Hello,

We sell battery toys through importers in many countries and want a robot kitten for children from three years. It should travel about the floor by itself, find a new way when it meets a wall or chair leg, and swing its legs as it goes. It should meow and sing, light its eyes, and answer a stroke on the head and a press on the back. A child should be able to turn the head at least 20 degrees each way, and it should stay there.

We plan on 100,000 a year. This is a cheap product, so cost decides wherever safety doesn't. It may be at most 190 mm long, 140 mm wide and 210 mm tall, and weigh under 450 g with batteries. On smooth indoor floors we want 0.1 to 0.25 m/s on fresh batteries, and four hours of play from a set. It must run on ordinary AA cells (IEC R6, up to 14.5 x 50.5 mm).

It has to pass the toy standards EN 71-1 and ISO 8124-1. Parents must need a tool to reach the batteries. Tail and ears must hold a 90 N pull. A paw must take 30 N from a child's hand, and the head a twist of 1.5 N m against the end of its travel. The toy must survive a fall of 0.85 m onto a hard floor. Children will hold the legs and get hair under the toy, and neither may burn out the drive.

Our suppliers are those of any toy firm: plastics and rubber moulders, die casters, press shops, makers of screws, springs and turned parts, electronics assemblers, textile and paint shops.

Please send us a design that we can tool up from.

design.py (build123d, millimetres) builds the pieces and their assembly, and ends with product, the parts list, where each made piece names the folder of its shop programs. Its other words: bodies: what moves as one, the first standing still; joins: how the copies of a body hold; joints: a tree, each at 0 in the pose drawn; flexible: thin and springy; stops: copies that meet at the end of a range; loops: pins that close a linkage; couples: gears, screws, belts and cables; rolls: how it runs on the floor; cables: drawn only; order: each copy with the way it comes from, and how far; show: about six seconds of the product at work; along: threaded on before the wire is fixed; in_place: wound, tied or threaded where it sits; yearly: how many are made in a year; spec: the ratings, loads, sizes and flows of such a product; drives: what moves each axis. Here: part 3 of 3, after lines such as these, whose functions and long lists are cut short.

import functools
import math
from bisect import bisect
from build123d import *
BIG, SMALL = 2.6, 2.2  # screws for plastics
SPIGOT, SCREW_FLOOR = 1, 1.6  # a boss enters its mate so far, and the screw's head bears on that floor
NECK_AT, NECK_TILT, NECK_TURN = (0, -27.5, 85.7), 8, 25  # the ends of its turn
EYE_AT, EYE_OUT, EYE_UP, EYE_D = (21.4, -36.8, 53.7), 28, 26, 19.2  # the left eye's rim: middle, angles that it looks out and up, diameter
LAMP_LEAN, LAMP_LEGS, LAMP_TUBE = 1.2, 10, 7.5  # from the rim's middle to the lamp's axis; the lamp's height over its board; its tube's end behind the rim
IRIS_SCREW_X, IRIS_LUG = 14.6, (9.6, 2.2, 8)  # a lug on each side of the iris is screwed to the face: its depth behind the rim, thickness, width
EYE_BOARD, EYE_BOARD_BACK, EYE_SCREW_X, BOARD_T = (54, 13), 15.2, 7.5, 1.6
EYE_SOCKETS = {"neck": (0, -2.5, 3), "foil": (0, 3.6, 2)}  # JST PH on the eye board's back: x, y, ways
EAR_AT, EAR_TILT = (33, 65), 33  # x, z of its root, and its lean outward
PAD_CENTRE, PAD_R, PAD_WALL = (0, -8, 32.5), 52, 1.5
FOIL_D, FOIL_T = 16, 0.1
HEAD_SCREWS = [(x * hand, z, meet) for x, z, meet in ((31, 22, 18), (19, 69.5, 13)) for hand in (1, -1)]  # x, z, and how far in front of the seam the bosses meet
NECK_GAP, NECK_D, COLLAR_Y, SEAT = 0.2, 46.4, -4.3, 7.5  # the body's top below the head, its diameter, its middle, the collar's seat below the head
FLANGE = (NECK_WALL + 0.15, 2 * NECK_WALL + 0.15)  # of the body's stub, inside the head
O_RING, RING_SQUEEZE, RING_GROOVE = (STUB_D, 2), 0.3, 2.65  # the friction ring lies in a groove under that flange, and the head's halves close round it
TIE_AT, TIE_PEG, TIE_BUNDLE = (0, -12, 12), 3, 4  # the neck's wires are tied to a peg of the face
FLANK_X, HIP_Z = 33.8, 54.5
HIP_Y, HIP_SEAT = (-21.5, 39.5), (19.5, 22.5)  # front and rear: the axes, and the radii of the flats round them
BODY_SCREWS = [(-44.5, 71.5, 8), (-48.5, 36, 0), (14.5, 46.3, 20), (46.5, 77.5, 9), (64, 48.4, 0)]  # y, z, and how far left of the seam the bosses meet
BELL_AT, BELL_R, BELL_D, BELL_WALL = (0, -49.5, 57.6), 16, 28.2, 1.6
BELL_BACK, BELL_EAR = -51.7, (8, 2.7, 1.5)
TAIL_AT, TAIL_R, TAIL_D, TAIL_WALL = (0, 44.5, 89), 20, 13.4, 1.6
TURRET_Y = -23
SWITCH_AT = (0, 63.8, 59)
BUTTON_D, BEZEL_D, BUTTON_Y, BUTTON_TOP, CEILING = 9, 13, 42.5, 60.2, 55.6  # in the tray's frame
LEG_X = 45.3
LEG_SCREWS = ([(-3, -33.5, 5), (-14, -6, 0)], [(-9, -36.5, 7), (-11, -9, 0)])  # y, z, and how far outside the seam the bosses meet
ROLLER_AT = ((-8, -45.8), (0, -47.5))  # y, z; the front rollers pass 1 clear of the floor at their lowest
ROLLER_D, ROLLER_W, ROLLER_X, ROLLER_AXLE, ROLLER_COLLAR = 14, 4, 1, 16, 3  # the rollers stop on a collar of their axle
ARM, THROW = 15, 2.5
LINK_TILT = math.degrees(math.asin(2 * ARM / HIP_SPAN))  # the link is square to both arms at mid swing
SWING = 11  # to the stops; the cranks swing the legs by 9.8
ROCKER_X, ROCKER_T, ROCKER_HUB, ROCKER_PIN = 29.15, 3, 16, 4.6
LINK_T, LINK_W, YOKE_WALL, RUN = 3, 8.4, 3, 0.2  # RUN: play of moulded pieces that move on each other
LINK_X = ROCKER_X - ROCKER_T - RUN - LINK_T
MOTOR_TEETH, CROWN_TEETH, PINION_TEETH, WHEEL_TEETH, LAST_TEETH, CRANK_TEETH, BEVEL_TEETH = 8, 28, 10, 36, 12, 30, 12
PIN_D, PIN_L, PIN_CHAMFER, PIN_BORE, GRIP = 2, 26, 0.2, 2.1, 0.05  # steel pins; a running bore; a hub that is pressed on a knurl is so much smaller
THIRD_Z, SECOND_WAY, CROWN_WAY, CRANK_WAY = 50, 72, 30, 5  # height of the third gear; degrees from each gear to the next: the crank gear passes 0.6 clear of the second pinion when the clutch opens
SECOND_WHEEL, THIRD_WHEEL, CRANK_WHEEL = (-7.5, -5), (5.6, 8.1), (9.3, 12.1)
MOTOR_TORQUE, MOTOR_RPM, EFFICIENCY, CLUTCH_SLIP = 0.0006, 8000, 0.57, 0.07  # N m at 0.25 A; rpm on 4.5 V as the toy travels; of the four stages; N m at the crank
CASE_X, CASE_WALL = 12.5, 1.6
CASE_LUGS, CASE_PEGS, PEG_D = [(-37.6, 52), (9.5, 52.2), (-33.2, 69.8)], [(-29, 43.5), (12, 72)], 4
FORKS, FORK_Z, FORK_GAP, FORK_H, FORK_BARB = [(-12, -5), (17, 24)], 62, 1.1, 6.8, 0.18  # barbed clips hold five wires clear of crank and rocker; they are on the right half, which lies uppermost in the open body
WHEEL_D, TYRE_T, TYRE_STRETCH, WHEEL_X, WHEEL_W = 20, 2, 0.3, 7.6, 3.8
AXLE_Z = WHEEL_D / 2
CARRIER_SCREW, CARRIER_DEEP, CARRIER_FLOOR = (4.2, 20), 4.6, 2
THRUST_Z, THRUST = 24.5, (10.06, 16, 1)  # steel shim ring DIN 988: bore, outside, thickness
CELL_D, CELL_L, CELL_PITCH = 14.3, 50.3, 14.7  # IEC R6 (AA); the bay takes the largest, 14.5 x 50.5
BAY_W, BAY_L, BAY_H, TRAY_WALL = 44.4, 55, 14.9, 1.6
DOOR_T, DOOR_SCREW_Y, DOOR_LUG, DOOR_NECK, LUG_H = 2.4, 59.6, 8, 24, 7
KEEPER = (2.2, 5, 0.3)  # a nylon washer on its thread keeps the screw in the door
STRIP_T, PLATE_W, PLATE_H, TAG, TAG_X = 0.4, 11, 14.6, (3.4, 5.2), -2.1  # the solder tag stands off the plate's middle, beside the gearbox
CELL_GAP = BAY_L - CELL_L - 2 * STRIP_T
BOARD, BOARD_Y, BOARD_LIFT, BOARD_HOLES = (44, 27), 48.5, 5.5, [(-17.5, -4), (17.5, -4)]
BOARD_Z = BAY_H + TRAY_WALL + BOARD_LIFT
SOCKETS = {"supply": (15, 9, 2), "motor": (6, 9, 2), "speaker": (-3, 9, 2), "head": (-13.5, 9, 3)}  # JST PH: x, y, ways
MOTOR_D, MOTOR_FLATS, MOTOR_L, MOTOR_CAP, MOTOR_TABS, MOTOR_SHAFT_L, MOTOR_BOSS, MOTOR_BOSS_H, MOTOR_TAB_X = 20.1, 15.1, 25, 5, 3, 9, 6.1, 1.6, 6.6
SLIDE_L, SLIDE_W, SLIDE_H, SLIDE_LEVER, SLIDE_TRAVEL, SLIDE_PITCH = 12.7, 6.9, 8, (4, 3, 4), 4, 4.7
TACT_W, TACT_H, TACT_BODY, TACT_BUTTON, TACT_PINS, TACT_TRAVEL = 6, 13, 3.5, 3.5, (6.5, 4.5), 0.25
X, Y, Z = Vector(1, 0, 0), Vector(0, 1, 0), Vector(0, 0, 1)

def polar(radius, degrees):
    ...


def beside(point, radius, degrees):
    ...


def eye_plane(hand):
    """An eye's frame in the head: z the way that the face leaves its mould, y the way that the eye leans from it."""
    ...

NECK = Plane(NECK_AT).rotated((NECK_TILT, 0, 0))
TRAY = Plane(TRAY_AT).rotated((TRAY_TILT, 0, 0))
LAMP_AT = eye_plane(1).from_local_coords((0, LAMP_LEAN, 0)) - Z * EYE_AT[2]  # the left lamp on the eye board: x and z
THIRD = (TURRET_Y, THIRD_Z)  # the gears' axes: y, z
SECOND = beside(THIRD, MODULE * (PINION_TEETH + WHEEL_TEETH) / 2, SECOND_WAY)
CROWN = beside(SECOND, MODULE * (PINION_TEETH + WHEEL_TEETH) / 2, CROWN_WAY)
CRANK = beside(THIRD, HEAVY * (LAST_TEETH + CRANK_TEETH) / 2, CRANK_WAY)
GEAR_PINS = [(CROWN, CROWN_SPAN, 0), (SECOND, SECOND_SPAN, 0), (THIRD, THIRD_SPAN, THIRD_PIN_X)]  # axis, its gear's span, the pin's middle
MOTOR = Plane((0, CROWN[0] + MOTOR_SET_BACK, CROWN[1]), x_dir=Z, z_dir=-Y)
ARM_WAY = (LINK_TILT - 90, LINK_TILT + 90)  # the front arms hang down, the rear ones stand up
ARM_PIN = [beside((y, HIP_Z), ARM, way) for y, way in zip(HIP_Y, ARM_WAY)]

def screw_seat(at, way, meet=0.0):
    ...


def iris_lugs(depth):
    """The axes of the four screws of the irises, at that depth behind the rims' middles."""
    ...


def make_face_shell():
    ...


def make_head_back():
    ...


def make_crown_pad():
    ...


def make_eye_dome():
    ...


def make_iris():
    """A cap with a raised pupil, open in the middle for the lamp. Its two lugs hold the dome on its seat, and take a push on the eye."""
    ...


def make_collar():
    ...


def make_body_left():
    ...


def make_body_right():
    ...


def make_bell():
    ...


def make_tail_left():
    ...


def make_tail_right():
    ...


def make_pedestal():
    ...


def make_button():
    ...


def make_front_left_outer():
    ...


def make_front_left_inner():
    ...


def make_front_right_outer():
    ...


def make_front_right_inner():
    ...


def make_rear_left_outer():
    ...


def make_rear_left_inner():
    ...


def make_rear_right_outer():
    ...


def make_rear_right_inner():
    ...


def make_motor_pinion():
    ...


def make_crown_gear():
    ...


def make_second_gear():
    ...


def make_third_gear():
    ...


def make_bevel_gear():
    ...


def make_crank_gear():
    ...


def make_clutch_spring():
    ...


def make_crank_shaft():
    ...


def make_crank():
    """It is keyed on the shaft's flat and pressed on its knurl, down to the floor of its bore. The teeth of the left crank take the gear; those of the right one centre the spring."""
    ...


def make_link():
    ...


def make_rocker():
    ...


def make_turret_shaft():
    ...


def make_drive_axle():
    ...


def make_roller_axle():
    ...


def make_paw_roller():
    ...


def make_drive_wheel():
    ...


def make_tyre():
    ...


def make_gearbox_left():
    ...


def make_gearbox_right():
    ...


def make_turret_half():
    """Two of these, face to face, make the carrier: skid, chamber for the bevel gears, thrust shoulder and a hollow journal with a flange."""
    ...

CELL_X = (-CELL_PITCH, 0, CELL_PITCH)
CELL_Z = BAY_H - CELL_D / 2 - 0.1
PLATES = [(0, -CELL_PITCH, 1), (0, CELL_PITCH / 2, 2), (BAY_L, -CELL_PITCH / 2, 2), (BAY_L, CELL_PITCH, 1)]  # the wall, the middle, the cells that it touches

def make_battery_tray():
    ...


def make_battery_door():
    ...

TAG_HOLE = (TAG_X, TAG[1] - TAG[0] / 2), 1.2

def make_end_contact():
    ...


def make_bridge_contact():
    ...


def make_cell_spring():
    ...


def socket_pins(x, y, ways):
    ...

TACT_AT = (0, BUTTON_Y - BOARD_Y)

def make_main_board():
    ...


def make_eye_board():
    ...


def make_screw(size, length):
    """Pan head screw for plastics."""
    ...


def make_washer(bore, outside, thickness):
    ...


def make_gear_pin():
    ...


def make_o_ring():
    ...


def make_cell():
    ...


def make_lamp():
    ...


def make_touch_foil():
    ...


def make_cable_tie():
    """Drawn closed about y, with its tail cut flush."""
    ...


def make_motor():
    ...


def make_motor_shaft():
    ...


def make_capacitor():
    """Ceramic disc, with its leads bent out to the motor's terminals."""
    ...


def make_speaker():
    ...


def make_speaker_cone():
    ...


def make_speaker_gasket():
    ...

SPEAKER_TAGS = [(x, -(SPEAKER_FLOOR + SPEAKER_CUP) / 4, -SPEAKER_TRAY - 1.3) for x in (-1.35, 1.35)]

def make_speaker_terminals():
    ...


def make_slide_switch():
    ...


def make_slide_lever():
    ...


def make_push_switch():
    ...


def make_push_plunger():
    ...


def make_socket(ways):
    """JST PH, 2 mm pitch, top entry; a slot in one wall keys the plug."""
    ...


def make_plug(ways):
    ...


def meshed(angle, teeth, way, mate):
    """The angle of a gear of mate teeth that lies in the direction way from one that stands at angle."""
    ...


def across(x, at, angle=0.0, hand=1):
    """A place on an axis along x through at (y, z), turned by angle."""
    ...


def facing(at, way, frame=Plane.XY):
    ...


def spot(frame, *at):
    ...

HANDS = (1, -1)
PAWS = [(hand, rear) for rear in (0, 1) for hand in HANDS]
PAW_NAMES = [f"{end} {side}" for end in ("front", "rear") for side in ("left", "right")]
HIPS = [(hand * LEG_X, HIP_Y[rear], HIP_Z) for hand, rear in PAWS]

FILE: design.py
ROLLERS = [(x, y + ROLLER_AT[rear][0], z + ROLLER_AT[rear][1]) for (x, y, z), (_, rear) in zip(HIPS, PAWS)]
CRANK_ANGLE = LINK_TILT + 90
THIRD_ANGLE = meshed(CRANK_ANGLE, CRANK_TEETH, CRANK_WAY + 180, LAST_TEETH)
SECOND_ANGLE = meshed(THIRD_ANGLE, WHEEL_TEETH, SECOND_WAY, PINION_TEETH)
CROWN_ANGLE = meshed(SECOND_ANGLE, WHEEL_TEETH, CROWN_WAY, PINION_TEETH)
PINION_ANGLE = 90 - (CROWN_ANGLE + 180 / CROWN_TEETH) * CROWN_TEETH / MOTOR_TEETH
BEVEL_ANGLE = 270 - 180 / BEVEL_TEETH - THIRD_ANGLE
RATIO = CROWN_TEETH / MOTOR_TEETH * (WHEEL_TEETH / PINION_TEETH) ** 2 * CRANK_TEETH / LAST_TEETH
AXLE = (TURRET_Y, AXLE_Z)
EYE_BOARD_AT = Plane(NECK.location * facing((0, EYE_AT[1] + EYE_BOARD_BACK + BOARD_T, EYE_AT[2]), -Y))
BOARD_AT = Plane(TRAY.location * Pos(0, BOARD_Y, BOARD_Z))
EYE_BOARD_BACKSIDE = Plane(EYE_BOARD_AT.location * Rot(0, 180, 0))
HEAD_LEAD = [BOARD_AT.location * Pos(*SOCKETS["head"][:2], BOARD_T), EYE_BOARD_BACKSIDE.location * Pos(*EYE_SOCKETS["neck"][:2], 0)]  # its two ends
SPEAKER_AT = Plane(facing((0, BELL_BACK, BELL_AT[2]), -Y))
SWITCH = Plane(SWITCH_AT, x_dir=Z, z_dir=Y)
ROCKER_FACE, PIN_FACE = ROCKER_X - ROCKER_T, LINK_X - RUN
WASHER = (2.7, 6, 0.5)
LAY = [(x, -1 if x else 1) for x in CELL_X]  # each cell, and the way that its plus points

if __name__ == "__main__":
    big_screw, long_screw, small_screw = make_screw(BIG, 8), make_screw(BIG, 10), make_screw(SMALL, 6.5)
    eye_dome, iris, lamp, paw_roller, roller_axle, rocker, link, crank = make_eye_dome(), make_iris(), make_lamp(), make_paw_roller(), make_roller_axle(), make_rocker(), make_link(), make_crank()
    washer, gear_pin, bevel_gear, turret_half = make_washer(*WASHER), make_gear_pin(), make_bevel_gear(), make_turret_half()
    drive_wheel, tyre, end_contact, bridge_contact, cell_spring, cell = make_drive_wheel(), make_tyre(), make_end_contact(), make_bridge_contact(), make_cell_spring(), make_cell()
    small_socket, small_plug, head_socket, head_plug = make_socket(2), make_plug(2), make_socket(3), make_plug(3)
    head, tray, board = NECK.location, TRAY.location, BOARD_AT.location * Pos(0, 0, BOARD_T)
    assembly = Compound(children=[
        Pos(0, 0, 0) * make_body_left(),  # Body left-1
        Pos(0, 0, 0) * make_body_right(),  # Body right-1
        *[screw_seat((0, y, z), X, meet).location * big_screw for y, z, meet in BODY_SCREWS],  # Body screw
        head * make_face_shell(),  # Face shell-1
        head * make_head_back(),  # Head back-1
        *[head * screw_seat((x, 0, z), -Y, meet).location * big_screw for x, z, meet in HEAD_SCREWS],  # Head screw
        head * make_crown_pad(),  # Crown pad-1
        head * Pos(PAD_CENTRE) * make_touch_foil(),  # Touch foil-1
        *[head * eye_plane(hand).location * eye_dome for hand in HANDS],  # Eye dome
        *[head * eye_plane(hand).location * iris for hand in HANDS],  # Iris
        *[facing(p, Y, NECK) * small_screw for p in iris_lugs(IRIS_LUG[0] + IRIS_LUG[1])],  # Iris screw
        EYE_BOARD_AT.location * make_eye_board(),  # Eye board-1
        *[EYE_BOARD_AT.location * Pos(hand * LAMP_AT.X, LAMP_AT.Z, BOARD_T + LAMP_LEGS) * lamp for hand in HANDS],  # Eye lamp
        *[facing((hand * EYE_SCREW_X, 0, 0), -Z, EYE_BOARD_AT) * big_screw for hand in HANDS],  # Eye board screw
        head * Pos(TIE_AT) * Rot(0, 180, 0) * make_cable_tie(),  # Cable tie-1
        head * Pos(0, COLLAR_Y, 0) * make_collar(),  # Collar-1
        head * Pos(0, 0, FLANGE[0] - RING_GROOVE / 2) * make_o_ring(),  # Neck friction ring-1
        facing(BELL_AT, -Y) * make_bell(),  # Bell-1
        SPEAKER_AT.location * make_speaker(),  # Speaker basket-1
        SPEAKER_AT.location * make_speaker_cone(),  # Speaker cone-1
        SPEAKER_AT.location * make_speaker_gasket(),  # Speaker gasket-1
        SPEAKER_AT.location * make_speaker_terminals(),  # Speaker terminals-1
        Pos(TAIL_AT) * make_tail_left(),  # Tail left-1
        Pos(TAIL_AT) * make_tail_right(),  # Tail right-1
        Pos(0, TURRET_Y, 0) * make_pedestal(),  # Pedestal-1
        Pos(HIPS[0]) * make_front_left_outer(),  # Front left leg outer-1
        Pos(HIPS[0]) * make_front_left_inner(),  # Front left leg inner-1
        Pos(HIPS[1]) * make_front_right_outer(),  # Front right leg outer-1
        Pos(HIPS[1]) * make_front_right_inner(),  # Front right leg inner-1
        Pos(HIPS[2]) * make_rear_left_outer(),  # Rear left leg outer-1
        Pos(HIPS[2]) * make_rear_left_inner(),  # Rear left leg inner-1
        Pos(HIPS[3]) * make_rear_right_outer(),  # Rear right leg outer-1
        Pos(HIPS[3]) * make_rear_right_inner(),  # Rear right leg inner-1
        *[Pos(hip) * screw_seat((0, y, z), hand * X, meet).location * small_screw for hip, (hand, rear) in zip(HIPS, PAWS) for y, z, meet in LEG_SCREWS[rear]],  # Leg screw
        *[across(x, at) * roller_axle for x, *at in ROLLERS],  # Roller axle
        *[across(x + side * ROLLER_X, at, 0, side) * paw_roller for x, *at in ROLLERS for side in HANDS],  # Paw roller
        *[across(hand * ROCKER_X, (HIP_Y[rear], HIP_Z), ARM_WAY[rear], -hand) * rocker for hand, rear in PAWS],  # Rocker
        *[across(hand * ROCKER_FACE, (HIP_Y[rear], HIP_Z), 0, -hand) * washer for hand, rear in PAWS],  # Hip washer
        *[across(hand * (ROCKER_FACE - WASHER[2]), (HIP_Y[rear], HIP_Z), 0, -hand) * long_screw for hand, rear in PAWS],  # Hip screw
        *[across(hand * PIN_FACE, ARM_PIN[rear], 0, -hand) * washer for hand, rear in PAWS],  # Link washer
        *[across(hand * (PIN_FACE - WASHER[2]), ARM_PIN[rear], 0, -hand) * small_screw for hand, rear in PAWS],  # Link screw
        *[across(x, ARM_PIN[0], LINK_TILT) * link for x in (LINK_X, -LINK_X - LINK_T)],  # Link
        Pos(0, 0, 0) * make_gearbox_left(),  # Gearbox left-1
        Pos(0, 0, 0) * make_gearbox_right(),  # Gearbox right-1
        *[across(-SCREW_FLOOR, lug, 0, -1) * small_screw for lug in CASE_LUGS],  # Gearbox screw
        MOTOR.location * make_motor(),  # Motor-1
        MOTOR.location * make_motor_shaft(),  # Motor shaft-1
        MOTOR.location * make_capacitor(),  # Motor capacitor-1
        MOTOR.location * Rot(0, 0, PINION_ANGLE) * make_motor_pinion(),  # Motor pinion-1
        *[across(shift - PIN_L / 2, at) * gear_pin for at, _, shift in GEAR_PINS],  # Gear pin
        across(0, CROWN, CROWN_ANGLE) * make_crown_gear(),  # Crown gear-1

        across(0, SECOND, SECOND_ANGLE) * make_second_gear(),  # Second gear-1
        across(0, THIRD, THIRD_ANGLE) * make_third_gear(),  # Third gear-1
        across(0, CRANK, CRANK_ANGLE) * make_crank_gear(),  # Crank gear-1
        across(-CRANK_WHEEL[1], CRANK) * make_clutch_spring(),  # Clutch spring-1
        across(0, CRANK, CRANK_ANGLE) * make_crank_shaft(),  # Crank shaft-1
        *[across(0, CRANK, LINK_TILT + hand * 90, hand) * crank for hand in HANDS],  # Crank
        Pos(0, TURRET_Y, (THIRD_Z + AXLE_Z) / 2) * make_turret_shaft(),  # Turret shaft-1
        facing((0, *THIRD), -Z) * Rot(0, 0, BEVEL_ANGLE) * bevel_gear,  # Bevel gear-1
        Pos(0, *AXLE) * bevel_gear,  # Bevel gear-2
        across(0, AXLE, 180 / BEVEL_TEETH) * bevel_gear,  # Bevel gear-3
        across(0, AXLE) * make_drive_axle(),  # Drive axle-1
        *[across(hand * WHEEL_X, AXLE, 0, hand) * drive_wheel for hand in HANDS],  # Drive wheel
        *[across(hand * WHEEL_X, AXLE, 0, hand) * tyre for hand in HANDS],  # Tyre
        *[Pos(0, TURRET_Y, 0) * Rot(0, 0, turn) * turret_half for turn in (0, 180)],  # Turret half
        *[facing((-side * CARRIER_SCREW[0], TURRET_Y + side * CARRIER_FLOOR, CARRIER_SCREW[1]), side * Y) * small_screw for side in HANDS],  # Turret screw
        Pos(0, TURRET_Y, THRUST_Z) * make_washer(*THRUST),  # Thrust washer-1
        tray * make_battery_tray(),  # Battery tray-1
        tray * make_battery_door(),  # Battery door-1
        facing((0, DOOR_SCREW_Y, -SCREW_FLOOR), -Z, TRAY) * big_screw,  # Door screw-1
        facing((0, DOOR_SCREW_Y, 0), -Z, TRAY) * make_washer(*KEEPER),  # Door screw washer-1
        *[facing((x, wall or STRIP_T, BAY_H), -Y, TRAY) * end_contact for wall, x, cells in PLATES if cells == 1],  # End contact
        *[facing((x, wall or STRIP_T, BAY_H), -Y, TRAY) * bridge_contact for wall, x, cells in PLATES if cells == 2],  # Bridge contact
        *[facing((x, BAY_L / 2 - way * (BAY_L / 2 - STRIP_T), CELL_Z), way * Y, TRAY) * cell_spring for x, way in LAY],  # Cell spring
        *[facing((x, BAY_L / 2 - way * (BAY_L / 2 - STRIP_T - CELL_GAP), CELL_Z), way * Y, TRAY) * cell for x, way in LAY],  # Cell
        BOARD_AT.location * make_main_board(),  # Main board-1
        *[board * Pos(x, y, 0) * small_screw for x, y in BOARD_HOLES],  # Board screw
        *[board * Pos(x, y, 0) * small_socket for x, y, ways in SOCKETS.values() if ways == 2],  # Socket
        *[board * Pos(x, y, 0) * small_plug for x, y, ways in SOCKETS.values() if ways == 2],  # Plug
        EYE_BOARD_BACKSIDE.location * Pos(*EYE_SOCKETS["foil"][:2], 0) * small_socket,  # Socket-4
        EYE_BOARD_BACKSIDE.location * Pos(*EYE_SOCKETS["foil"][:2], 0) * small_plug,  # Plug-4
        *[place * head_socket for place in HEAD_LEAD],  # Head socket
        *[place * head_plug for place in HEAD_LEAD],  # Head plug
        board * Pos(*TACT_AT, 0) * make_push_switch(),  # Push switch-1
        board * Pos(*TACT_AT, 0) * make_push_plunger(),  # Push switch plunger-1
        tray * Pos(0, BUTTON_Y, 0) * make_button(),  # Back button-1
        SWITCH.location * make_slide_switch(),  # Power switch-1
        SWITCH.location * make_slide_lever(),  # Power switch lever-1
    ])


# ---- The product

def copies(name, *numbers):
    return [f"{name}-{n}" for n in numbers]


def made(material, finish, names):
    return {name: {"folder": name.lower().replace(" ", "_").replace("_leg", ""), "material": material, "finish": finish} for name in names}


def unit(bought, parts):
    return {name: {"bought": bought, "material": material, "finish": finish, "grams": grams} for name, material, finish, grams in parts}


def put(names, way=None, travel=40):
    names = [names] if isinstance(names, str) else names
    return {"put": names} if way is None else {"put": names, "from": list(way), "travel": travel}


def group(name, *steps):
    return {"group": name, "steps": list(steps)}


def hinge(name, on, at, axis, **more):
    return {"name": name, "type": "hinge", "on": on, "moves": more.pop("moves", name), "at": list(at), "axis": list(axis), **more}


def leg_steps(k):
    """A leg is closed over its rollers."""
    name, inward = PAW_NAMES[k], -PAWS[k][0] * X
    return [group(f"{name} rollers", put(f"Roller axle-{k + 1}"), put(f"Paw roller-{2 * k + 1}", X, 12), put(f"Paw roller-{2 * k + 2}", -X, 12)),
            group(f"{name} leg", put(f"{name.capitalize()} leg outer-1"), put(f"@{name} rollers", inward, 20), put(f"{name.capitalize()} leg inner-1", inward, 20), put(copies("Leg screw", 2 * k + 1, 2 * k + 2), inward, 25))]


def side_steps(side):
    """A half of the body takes its two legs, their rockers and the link."""
    k, inward = ("left", "right").index(side), -X if side == "left" else X
    return [*leg_steps(k), *leg_steps(k + 2),
            group(f"{side} side", put(f"Body {side}-1"), put(f"@front {side} leg", -inward, 20), put(f"@rear {side} leg", -inward, 20),
                  *(put(copies(name, k + 1, k + 3), inward) for name in ("Rocker", "Hip washer", "Hip screw")), put(f"Link-{k + 1}", inward), *(put(copies(name, k + 1, k + 3), inward) for name in ("Link washer", "Link screw")))]


def wire(d, colour, *points):
    return {"d": d, "finish": f"{colour} plastic", "through": [list(p) if isinstance(p[0], str) else ["frame", list(p)] for p in points]}


def plug_pin(socket, k):
    """A wire leaves its plug straight up."""
    x, y = socket_pins(*SOCKETS[socket])[k]
    return ["frame", spot(BOARD_AT, x, y, BOARD_T + 8), list(TRAY.z_dir)]


def eye_pin(socket, k):
    """A wire leaves its plug on the eye board toward the back of the head."""
    return spot(EYE_BOARD_BACKSIDE, *socket_pins(*EYE_SOCKETS[socket])[k], 8)


def in_clip(k):
    """The x of the k-th wire in the clips on the gearbox."""
    return -CASE_X - CASE_WALL - 0.6 - 0.95 * k


def through_clips(k):
    return [["frame", [in_clip(k), y, FORK_Z], list(-Y)] for front, back in FORKS[::-1] for y in (back + 1, front - 1)]


def over_board(x, y, z):
    return spot(BOARD_AT, x, y, z)


PINK, SALMON = "#e2cbdb plastic", "#f0a0ac plastic"
LEG_HALVES = [f"{name.capitalize()} leg {half}" for name in PAW_NAMES for half in ("outer", "inner")]
SPEAKER_PARTS = ["Speaker basket-1", "Speaker cone-1", "Speaker gasket-1", "Speaker terminals-1"]
TAG_Z = BAY_H + TAG_HOLE[0][1]  # wires start at the tags' holes
UP, BACK, TRAY_UP, TRAY_BACK = NECK.z_dir, NECK.y_dir, TRAY.z_dir, TRAY.y_dir

product = {
    "name": "Robot kitten",
    "yearly": 100000,
    "pieces": {
        **made("ABS", PINK, ["Body left", "Body right", "Face shell", "Head back", "Tail left", "Tail right", "Pedestal", "Back button", "Battery tray", "Battery door", *LEG_HALVES]),
        **made("ABS", "#3c3f52 plastic", ["Crown pad"]),
        **made("ABS", "#dc5a9b plastic", ["Collar"]),
        **made("ABS", SALMON, ["Bell"]),
        **made("PC", "clear", ["Eye dome"]),
        **made("ABS", "#2c2664 plastic", ["Iris"]),
        **made("ABS", "#d8d8d2 plastic", ["Gearbox left", "Gearbox right"]),
        **made("acetal (POM)", "white plastic", ["Second gear", "Crank gear", "Bevel gear", "Crank", "Rocker", "Turret half"]),
        **made("PA6", "#efe6c8 plastic", ["Crown gear", "Third gear", "Link"]),
        **made("acetal (POM)", "black plastic", ["Paw roller"]),
        **made("PP", "white plastic", ["Drive wheel"]),
        **made("TPE", "black rubber", ["Tyre"]),
        **made("cold-heading steel C10C", "zinc steel", ["Roller axle", "Turret shaft", "Drive axle", "Crank shaft"]),
        **made("spring steel", "steel", ["Clutch spring"]),
        **made("spring steel", "nickel", ["Cell spring"]),
        **made("brass C260", "nickel", ["End contact", "Bridge contact"]),
        **made("FR4", "green", ["Main board", "Eye board"]),
        **{name: {"bought": "TAPPING 2.6x8"} for name in ("Body screw", "Head screw", "Eye board screw", "Door screw")},
        **{name: {"bought": "TAPPING 2.2x6.5"} for name in ("Iris screw", "Leg screw", "Gearbox screw", "Turret screw", "Board screw", "Link screw")},
        "Hip screw": {"bought": "TAPPING 2.6x10"},
        **{name: {"bought": "ISO7089 M2.5"} for name in ("Hip washer", "Link washer")},
        **unit("plastic washer M2, 2.2 x 5 x 0.3, nylon", [("Door screw washer", "pa66", "white nylon", 0.005)]),
        **unit("shim ring 10 x 16 x 1, steel, DIN 988", [("Thrust washer", "steel strip, cold rolled", "steel", 0.962)]),
        "Gear pin": {"bought": "ISO2338 2x26"},
        "Neck friction ring": {"bought": "ORING 20x2"},
        "Cell": {"bought": "CELL AA"},
        **unit("leaded lamp: blue 3 mm LED, 3 V 20 mA, with its legs cropped to 12.6", [("Eye lamp", "epoxy", "blue", 0.1)]),
        **unit("self-adhesive copper foil, 16 x 0.1", [("Touch foil", "copper", "copper", 0.18)]),
        **unit("nylon cable tie 2.5 wide, closed on a bundle of 4", [("Cable tie", "pa66", "natural white nylon", 0.1)]),
        **unit("small brushed DC motor 130, 6 V, 12500 rpm", [("Motor", "steel", "zinc steel", 16.6), ("Motor shaft", "steel", "steel", 0.27)]),
        **unit("brass motor pinion, module 0.5, 8 teeth, 5 long, press bore for a 2 mm shaft", [("Motor pinion", "brass", "brass", 0.45)]),
        **unit("ceramic disc capacitor 100 nF 50 V", [("Motor capacitor", "ceramic", "#c8862d plastic", 0.1)]),
        **unit("small loudspeaker 28 x 5, 8 ohm, 0.5 W", [("Speaker basket", "zinc steel", "zinc steel", 5.2), ("Speaker gasket", "grey board", "grey", 0.08), ("Speaker terminals", "epoxy board with solder pads", "green", 0.03)]),
        "Speaker cone": {"bought": "small loudspeaker 28 x 5, 8 ohm, 0.5 W", "material": "paper or polyester film", "finish": "black", "grams": 0.16, "flexible": True},
        **unit("slide switch SPDT, 12.7 x 6.9, 4 mm travel, lever 4", [("Power switch", "zinc steel", "zinc steel", 1.54), ("Power switch lever", "pom", "black plastic", 0.3)]),
        **unit("tactile switch 6 x 6 x 13, through-hole, 1.6 N", [("Push switch", "pa6", "black plastic", 0.25), ("Push switch plunger", "pom", "grey plastic", 0.13)]),
        **unit("JST PH header B2B-PH-K, 2 A", [("Socket", "pa6", "white plastic", 0.13)]),
        **unit("JST PH plug PHR-2, 2 A", [("Plug", "pa6", "white plastic", 0.12)]),
        **unit("JST PH header B3B-PH-K, 2 A", [("Head socket", "pa6", "white plastic", 0.18)]),
        **unit("JST PH plug PHR-3, 2 A", [("Head plug", "pa6", "white plastic", 0.16)]),
    },
    "bodies": {
        "frame": ["Body left-1", "Body right-1"],
        "head": ["Face shell-1", "Head back-1", "Crown pad-1", "Touch foil-1", "Eye board-1", "Cable tie-1", "Socket-4", "Plug-4", "Head socket-2", "Head plug-2",
                 *copies("Head screw", 1, 2, 3, 4), *copies("Iris screw", 1, 2, 3, 4), *(c for name in ("Eye dome", "Iris", "Eye lamp", "Eye board screw") for c in copies(name, 1, 2))],
        **{f"{name} leg": [*(f"{half}-1" for half in LEG_HALVES[2 * k:2 * k + 2]), *copies("Leg screw", 2 * k + 1, 2 * k + 2), *(f"{piece}-{k + 1}" for piece in ("Rocker", "Hip washer", "Hip screw", "Link washer", "Link screw"))] for k, name in enumerate(PAW_NAMES)},
        **{f"{name} rollers": [f"Roller axle-{k + 1}", *copies("Paw roller", 2 * k + 1, 2 * k + 2)] for k, name in enumerate(PAW_NAMES)},
        "left link": ["Link-1"],
        "right link": ["Link-2"],
        "crank": ["Crank shaft-1", "Crank-1", "Crank-2", "Crank gear-1", "Clutch spring-1"],  # above the clutch's torque the gear slides back and clicks round the shaft
        "third gear": ["Third gear-1"],
        "second gear": ["Second gear-1"],
        "crown gear": ["Crown gear-1"],
        "rotor": ["Motor shaft-1", "Motor pinion-1"],
        "turret shaft": ["Turret shaft-1", "Bevel gear-1", "Bevel gear-2"],
        "turret": [*copies("Turret half", 1, 2), *copies("Turret screw", 1, 2), "Thrust washer-1"],  # the washer floats
        "drive wheels": ["Drive axle-1", "Bevel gear-3", *copies("Drive wheel", 1, 2), *copies("Tyre", 1, 2)],
        "button": ["Back button-1", "Push switch plunger-1"],
        "power": ["Power switch lever-1"],
    },
    # Plastic hubs are pressed on knurls, each up to its shoulder; the cranks are keyed half a turn apart.
    "joins": [
        ["Motor pinion-1", "Motor shaft-1", "press"], ["Bevel gear-1", "Turret shaft-1", "press"], ["Bevel gear-2", "Turret shaft-1", "press"], ["Bevel gear-3", "Drive axle-1", "press"],
        *(join for n in (1, 2) for join in ([f"Drive wheel-{n}", "Drive axle-1", "press"], [f"Tyre-{n}", f"Drive wheel-{n}", "press"], [f"Crank-{n}", "Crank shaft-1", "press"],
                                            [f"End contact-{n}", "Battery tray-1", "press"], [f"Bridge contact-{n}", "Battery tray-1", "press"], [f"Eye lamp-{n}", "Eye board-1", "solder"])),
        *([f"Paw roller-{n + 1}", f"Roller axle-{n // 2 + 1}", "press"] for n in range(8)),
        ["Cell spring-1", "Bridge contact-2", "solder"], ["Cell spring-2", "Bridge contact-1", "solder"], ["Cell spring-3", "End contact-2", "solder"],
        *([part, "Main board-1", "solder"] for part in ("Push switch-1", "Head socket-1", *copies("Socket", 1, 2, 3))),
        *([part, "Eye board-1", "solder"] for part in ("Socket-4", "Head socket-2")),
        *([f"Plug-{n}", f"Socket-{n}", "press"] for n in (1, 2, 3, 4)), *([f"Head plug-{n}", f"Head socket-{n}", "press"] for n in (1, 2)),
        ["Motor capacitor-1", "Motor-1", "solder"], ["Tail left-1", "Tail right-1", "glue"], ["Touch foil-1", "Crown pad-1", "glue"], ["Speaker gasket-1", "Bell-1", "glue"], ["Cable tie-1", "Face shell-1", "tie"],
    ],
    # Gears, clutch, links, journals and the neck's ring are greased as they go in.
    "joints": [
        hinge("crank", "frame", (0, *CRANK), X),
        hinge("third gear", "frame", (0, *THIRD), X),
        hinge("second gear", "frame", (0, *SECOND), X),
        hinge("crown gear", "frame", (0, *CROWN), X),
        hinge("rotor", "frame", MOTOR.origin, MOTOR.z_dir),
        hinge("turret shaft", "frame", (0, TURRET_Y, THRUST_Z), Z),
        hinge("swivel", "frame", (0, TURRET_Y, THRUST_Z), Z, moves="turret"),
        hinge("drive wheels", "turret", (0, *AXLE), X),
        *(hinge(f"{name} hip", "frame", (hand * FLANK_X, HIP_Y[rear], HIP_Z), X, moves=f"{name} leg", range=[-SWING, SWING]) for name, (hand, rear) in zip(PAW_NAMES, PAWS)),
        *(hinge(f"{side} link", f"front {side} leg", (hand * (LINK_X + LINK_T / 2), *ARM_PIN[0]), X) for side, hand in zip(("left", "right"), HANDS)),
        *(hinge(f"{name} rollers", f"{name} leg", at, X) for name, at in zip(PAW_NAMES, ROLLERS)),
        hinge("neck", "frame", NECK_AT, UP, moves="head", range=[-NECK_TURN, NECK_TURN], holds_by=["Neck friction ring-1", "Face shell-1"]),
        {"name": "button", "type": "slide", "on": "frame", "moves": "button", "at": spot(BOARD_AT, *TACT_AT, BOARD_T + TACT_H), "axis": list(-TRAY_UP), "range": [0, TACT_TRAVEL]},
        {"name": "power", "type": "slide", "on": "frame", "moves": "power", "at": spot(SWITCH, 0, 0, SLIDE_H / 2), "axis": list(Z), "range": [0, SLIDE_TRAVEL]},
    ],
    "stops": [{"joint": "neck", "at": NECK_TURN, "between": ["Face shell-1", "Body left-1"]}, {"joint": "neck", "at": -NECK_TURN, "between": ["Face shell-1", "Body right-1"]},
              *({"joint": f"{name} hip", "at": at, "between": [f"{name.capitalize()} leg inner-1", f"Body {name.split()[1]}-1"]} for name in PAW_NAMES for at in (-SWING, SWING))],
    "loops": [loop for side, hand in zip(("left", "right"), HANDS) for loop in (
        {"between": [f"{side} link", f"rear {side} leg"], "at": [hand * (LINK_X + LINK_T / 2), *ARM_PIN[1]], "axis": list(X)},
        {"between": [f"{side} link", "crank"], "type": "slot", "at": [hand * (LINK_X + LINK_T / 2), *beside(CRANK, hand * THROW, CRANK_ANGLE)], "axis": list(X), "along": [0, *polar(1, CRANK_ANGLE)]})],
    "couples": [
        {"follows": "third gear", "drive": "crank", "ratio": -CRANK_TEETH / LAST_TEETH, "between": ["Third gear-1", "Crank gear-1"]},
        {"follows": "second gear", "drive": "third gear", "ratio": -WHEEL_TEETH / PINION_TEETH, "between": ["Second gear-1", "Third gear-1"]},
        {"follows": "crown gear", "drive": "second gear", "ratio": -WHEEL_TEETH / PINION_TEETH, "between": ["Crown gear-1", "Second gear-1"]},
        {"follows": "rotor", "drive": "crown gear", "ratio": -CROWN_TEETH / MOTOR_TEETH, "between": ["Motor pinion-1", "Crown gear-1"]},
        {"follows": "turret shaft", "drive": "third gear", "ratio": 1, "between": ["Bevel gear-1", "Third gear-1"]},
        {"follows": "drive wheels", "drive": "turret shaft", "ratio": -1, "between": ["Bevel gear-3", "Bevel gear-2"]},  # a differential: the axle turns by the shaft's angle less the swivel's, and the shaft swings the turret round when the wheels are blocked
    ],
    "drives": [{"joint": "crank", "by": ["Motor-1", "Motor shaft-1"], "rated": round(MOTOR_TORQUE * RATIO * EFFICIENCY, 3), "peak": CLUTCH_SLIP, "speed": round(MOTOR_RPM * 6 / RATIO)}],  # the same motor turns the wheels ahead of the clutch
    "rolls": {"along": list(-Y), "wheels": [["drive wheels", "Tyre-1", "Tyre-2"], ["rear left rollers", "Paw roller-5", "Paw roller-6"], ["rear right rollers", "Paw roller-7", "Paw roller-8"]], "driven_by": "drive wheels"},
    # One rail: 4.5 V from three AA cells, through the power switch (3 A), a MOSFET against reversed cells and a 0.75 A resettable fuse; 0.3 A while it travels and sings.
    # Motor (J2): 0.2 A, and 0.4 to 0.55 A stalled; low-side MOSFET Q1 (5 A) with a flyback diode, on a 26 AWG pair. The controller reads a 0.33 ohm shunt against its own supply:
    #   a stall gives 4% of it on new and spent cells alike, travel under 2%. After a second over 3% (held turret, hair in the wheels, held leg) it stops the motor until the button is pressed.
    # Speaker (LS1, 8 ohm): the class D bridge amplifier U3 behind the voice chip U2, which holds 170 s of meows and songs, on a 30 AWG pair. A divider between them keeps it within its 0.5 W.
    # Eye lamps (28 mA, transistor Q3) and the crown pad's touch input (J3): a three-wire 30 AWG lead through the neck, with a keyed plug at each end, wired pin for pin (1 plus, 2 lamps, 3 pad). The foil's wire has its own plug on the eye board.
    # The back button is on the main board. The power switch is the stop: it cuts everything. There is no brake, encoder or fan.
    "cables": [
        wire(1.2, "red", spot(TRAY, TAG_X - CELL_PITCH, STRIP_T, TAG_Z), spot(TRAY, -17, 5, 21), spot(TRAY, -17.5, 15, 28), spot(TRAY, -14, 34, 30), over_board(-9, 1, 6.5), over_board(-8, 12.5, 5.5), spot(SWITCH, 0.6, -5.5, -2.7), spot(SWITCH, 0, -0.2, -2.4)),
        wire(1.2, "red", plug_pin("supply", 0), over_board(13.5, 11.5, 13.5), over_board(8.5, 15, 11.5), spot(SWITCH, SLIDE_PITCH, 0.2, -2.4)),
        wire(1.2, "black", plug_pin("supply", 1), over_board(16, 5.5, 14), over_board(14, -4, 14), over_board(12, -14, 8), over_board(12, -18.5, 1), over_board(12, -13, -3), over_board(12.5, -2, -3), spot(TRAY, TAG_X + CELL_PITCH, BAY_L - STRIP_T, TAG_Z)),
        wire(1.2, "red", plug_pin("motor", 0), over_board(5, 5, 13.6), over_board(5.4, -5, 12.5), spot(MOTOR, -MOTOR_TAB_X, -0.5, -MOTOR_L - MOTOR_TABS)),
        wire(1.2, "black", plug_pin("motor", 1), over_board(7, 5, 14), over_board(7, -5, 16), spot(MOTOR, MOTOR_TAB_X - 1.5, -5.5, -MOTOR_L - 5), spot(MOTOR, MOTOR_TAB_X, -0.5, -MOTOR_L - MOTOR_TABS)),
        *(wire(0.9, "yellow", plug_pin("speaker", 1 - k), over_board(-3.5 - 2 * k, 5.5, 13), over_board(-9 - 1.5 * k, -5, 12), *through_clips(k), (in_clip(k) - 0.4, -35, 59), (-9 - k, -42.5, 51.5 - 1.5 * k), spot(SPEAKER_AT, *SPEAKER_TAGS[1 - k])) for k in (0, 1)),
        *(wire(0.9, colour, plug_pin("head", k), over_board(-15.5 + 1.5 * k, 5.5, 13), over_board(-17.5 + 1.3 * k, -6, 12), *through_clips(4 - k), (in_clip(4 - k), -24 + k, 70.5), (-10.5, -28.6 + 1.3 * k, 77.5),
               spot(NECK, -2.4 + 0.6 * k, 1.3 * k - 0.6, -1), spot(NECK, 1.2 * k - 1.2, 1.5, 7), *(["head", spot(NECK, 0.9 * k - 0.9, TIE_AT[1] + y, TIE_AT[2] + 1.25 + 0.2 * (k == 1)), list(-BACK)] for y in (2, -2)),
               ["head", spot(NECK, 1.2 * k - 1.2, -19, 21)], ["head", spot(NECK, 0, 1.5 * k - 6.5, 42)], ["head", eye_pin("neck", k), list(-BACK)])
          for k, colour in enumerate(("red", "blue", "white"))),
        wire(0.9, "white", ["head", eye_pin("foil", 0), list(BACK)], ["head", spot(NECK, 1, -5, 63)], ["head", spot(NECK, 0.5, -7, 73)], ["head", spot(NECK, 0, PAD_CENTRE[1], PAD_CENTRE[2] + PAD_R - PAD_WALL - FOIL_T)]),
    ],
    "order": [
        *side_steps("left"), *side_steps("right"),
        group("upright shaft", put("Turret shaft-1"), put("Bevel gear-1", Z, 10), put("Bevel gear-2", -Z, 10)),
        *(group(f"wheel {n}", put(f"Drive wheel-{n}"), put(f"Tyre-{n}", hand * X, 10)) for n, hand in zip((1, 2), HANDS)),
        group("axle", put("Drive axle-1"), put("Bevel gear-3", X, 15), put("@wheel 1", X, 10), put("@wheel 2", -X, 10), put("@upright shaft", Z, 15)),
        group("turret", put("Turret half-1"), put("@axle", -Y, 25), put("Turret half-2", -Y, 25), put("Turret screw-1", Y, 20), put("Turret screw-2", -Y, 20), put("Thrust washer-1", Z, 30)),
        group("motor", put(["Motor-1", "Motor shaft-1"]), put("Motor pinion-1", -Y, 15), put("Motor capacitor-1", Y, 10)),
        group("left crank", put("Crank-1"), put("Crank shaft-1", -X, 15)),
        group("gearbox", put("Gearbox left-1"), put(copies("Gear pin", 1, 2, 3), -X, 30), put("@left crank", X, 45),
              *(put(name, -X, 45) for name in ("Crank gear-1", "Clutch spring-1", "Third gear-1", "@turret", "@motor", "Crown gear-1", "Second gear-1", "Gearbox right-1", copies("Gearbox screw", 1, 2, 3), "Crank-2"))),
        *(group(f"contact {n}", put(plate), put(f"Cell spring-{n}", way * TRAY_BACK, 10)) for n, plate, (_, way) in zip((1, 2, 3), ("Bridge contact-2", "Bridge contact-1", "End contact-2"), LAY)),
        group("board", put("Main board-1"), put([*copies("Socket", 1, 2, 3), "Head socket-1"], TRAY_UP, 10), put(["Push switch-1", "Push switch plunger-1"], TRAY_UP, 10)),
        group("tray", put("Battery tray-1"), *(put(name, -TRAY_UP, 25) for name in ("End contact-1", "@contact 1", "@contact 2", "@contact 3")),
              *(put(name, TRAY_UP, 20) for name in ("@board", copies("Board screw", 1, 2), "Back button-1"))),
        group("bell", put("Bell-1"), put(SPEAKER_PARTS, Y, 10)),
        group("tail", put("Tail right-1"), put("Tail left-1", X, 10)),
        group("eye board", put("Eye board-1"), put(["Socket-4", "Head socket-2"], BACK, 10), put(copies("Eye lamp", 1, 2), -BACK, 15)),
        group("crown pad", put("Crown pad-1"), put("Touch foil-1", -UP, 15)),
        group("face", put("Face shell-1"), *(put(name, BACK, 55) for name in (copies("Eye dome", 1, 2), copies("Iris", 1, 2), copies("Iris screw", 1, 2, 3, 4), "@eye board", copies("Eye board screw", 1, 2), "@crown pad", "Plug-4"))),
        # The gearbox goes in with its crank pins at the top and bottom of their slots, and its gears keep them there until the right half is on.
        put("@left side"),
        *(put(name, -X, 60) for name in (["@gearbox", "Pedestal-1"], "@tray", "@bell", ["Power switch-1", "Power switch lever-1"])),
        # The leads are plugged in and pressed into the clips from above. The head's lead is laid in the open stub, with its second plug outside; collar and ring pass over that plug.
        *({"put": [name], "path": [list(TRAY_UP * 6), list(-X * 60)]} for name in (*copies("Plug", 1, 2, 3), "Head plug-1")),
        *(put(name, -X, 60) for name in ("@tail", "@right side", copies("Body screw", 1, 2, 3, 4, 5))),
        put("Collar-1", UP, 20), put("Neck friction ring-1", UP, 15), put("@face", -BACK, 50), put("Head plug-2", BACK, 30), {"put": ["Cable tie-1"], "in_place": "tied"},
        {"put": ["Head back-1"], "path": [list(BACK * 20), list(UP * 110)]}, put(copies("Head screw", 1, 2, 3, 4), BACK, 55),
        put(copies("Cell", 1, 2, 3), -TRAY_UP, 25), group("door", put("Battery door-1"), put("Door screw washer-1", TRAY_UP, 5)), {"put": ["@door"], "path": [list(TRAY_BACK * 2), list(TRAY_UP * -12)]}, put("Door screw-1", -TRAY_UP, 15),
    ],
    "show": [
        {"move": {"power": SLIDE_TRAVEL}, "seconds": 0.4},
        {"light": True, "seconds": 0.3},
        {"move": {"button": TACT_TRAVEL}, "seconds": 0.1},
        {"move": {"button": 0}, "seconds": 0.1},
        {"move": {"crank": 720}, "seconds": 2, "steady": True},
        {"move": {"neck": 22}, "seconds": 0.7},
        {"move": {"crank": 864, "swivel": -360}, "seconds": 1, "steady": True},
        {"move": {"crank": 1440, "neck": -15}, "seconds": 1.6, "steady": True},
    ],
    "spec": {
        "grams": 390, "volts": 4.5, "run_hours": 4, "size": [None, None, 190],  # the mass, with cells, is an estimate
        "loads": [  # the toy standards' pull on tail and ear; a child's hand on a paw, and on an ear against the neck's stop
            {"on": "Tail left-1", "newtons": 90, "way": list(Z), "at": [0, TAIL_AT[1], TAIL_AT[2] + TAIL_R]},
            {"on": "Face shell-1", "newtons": 90, "way": list(UP), "at": spot(NECK, EAR_AT[0] + 10, -3, EAR_AT[1] + 28)},
            {"on": "Front left leg outer-1", "newtons": 30, "way": list(Y), "at": [LEG_X, HIP_Y[0] - 30, HIP_Z - 40]},
            {"joint": "neck", "newton_metres": 1.5},
        ],
    },
}
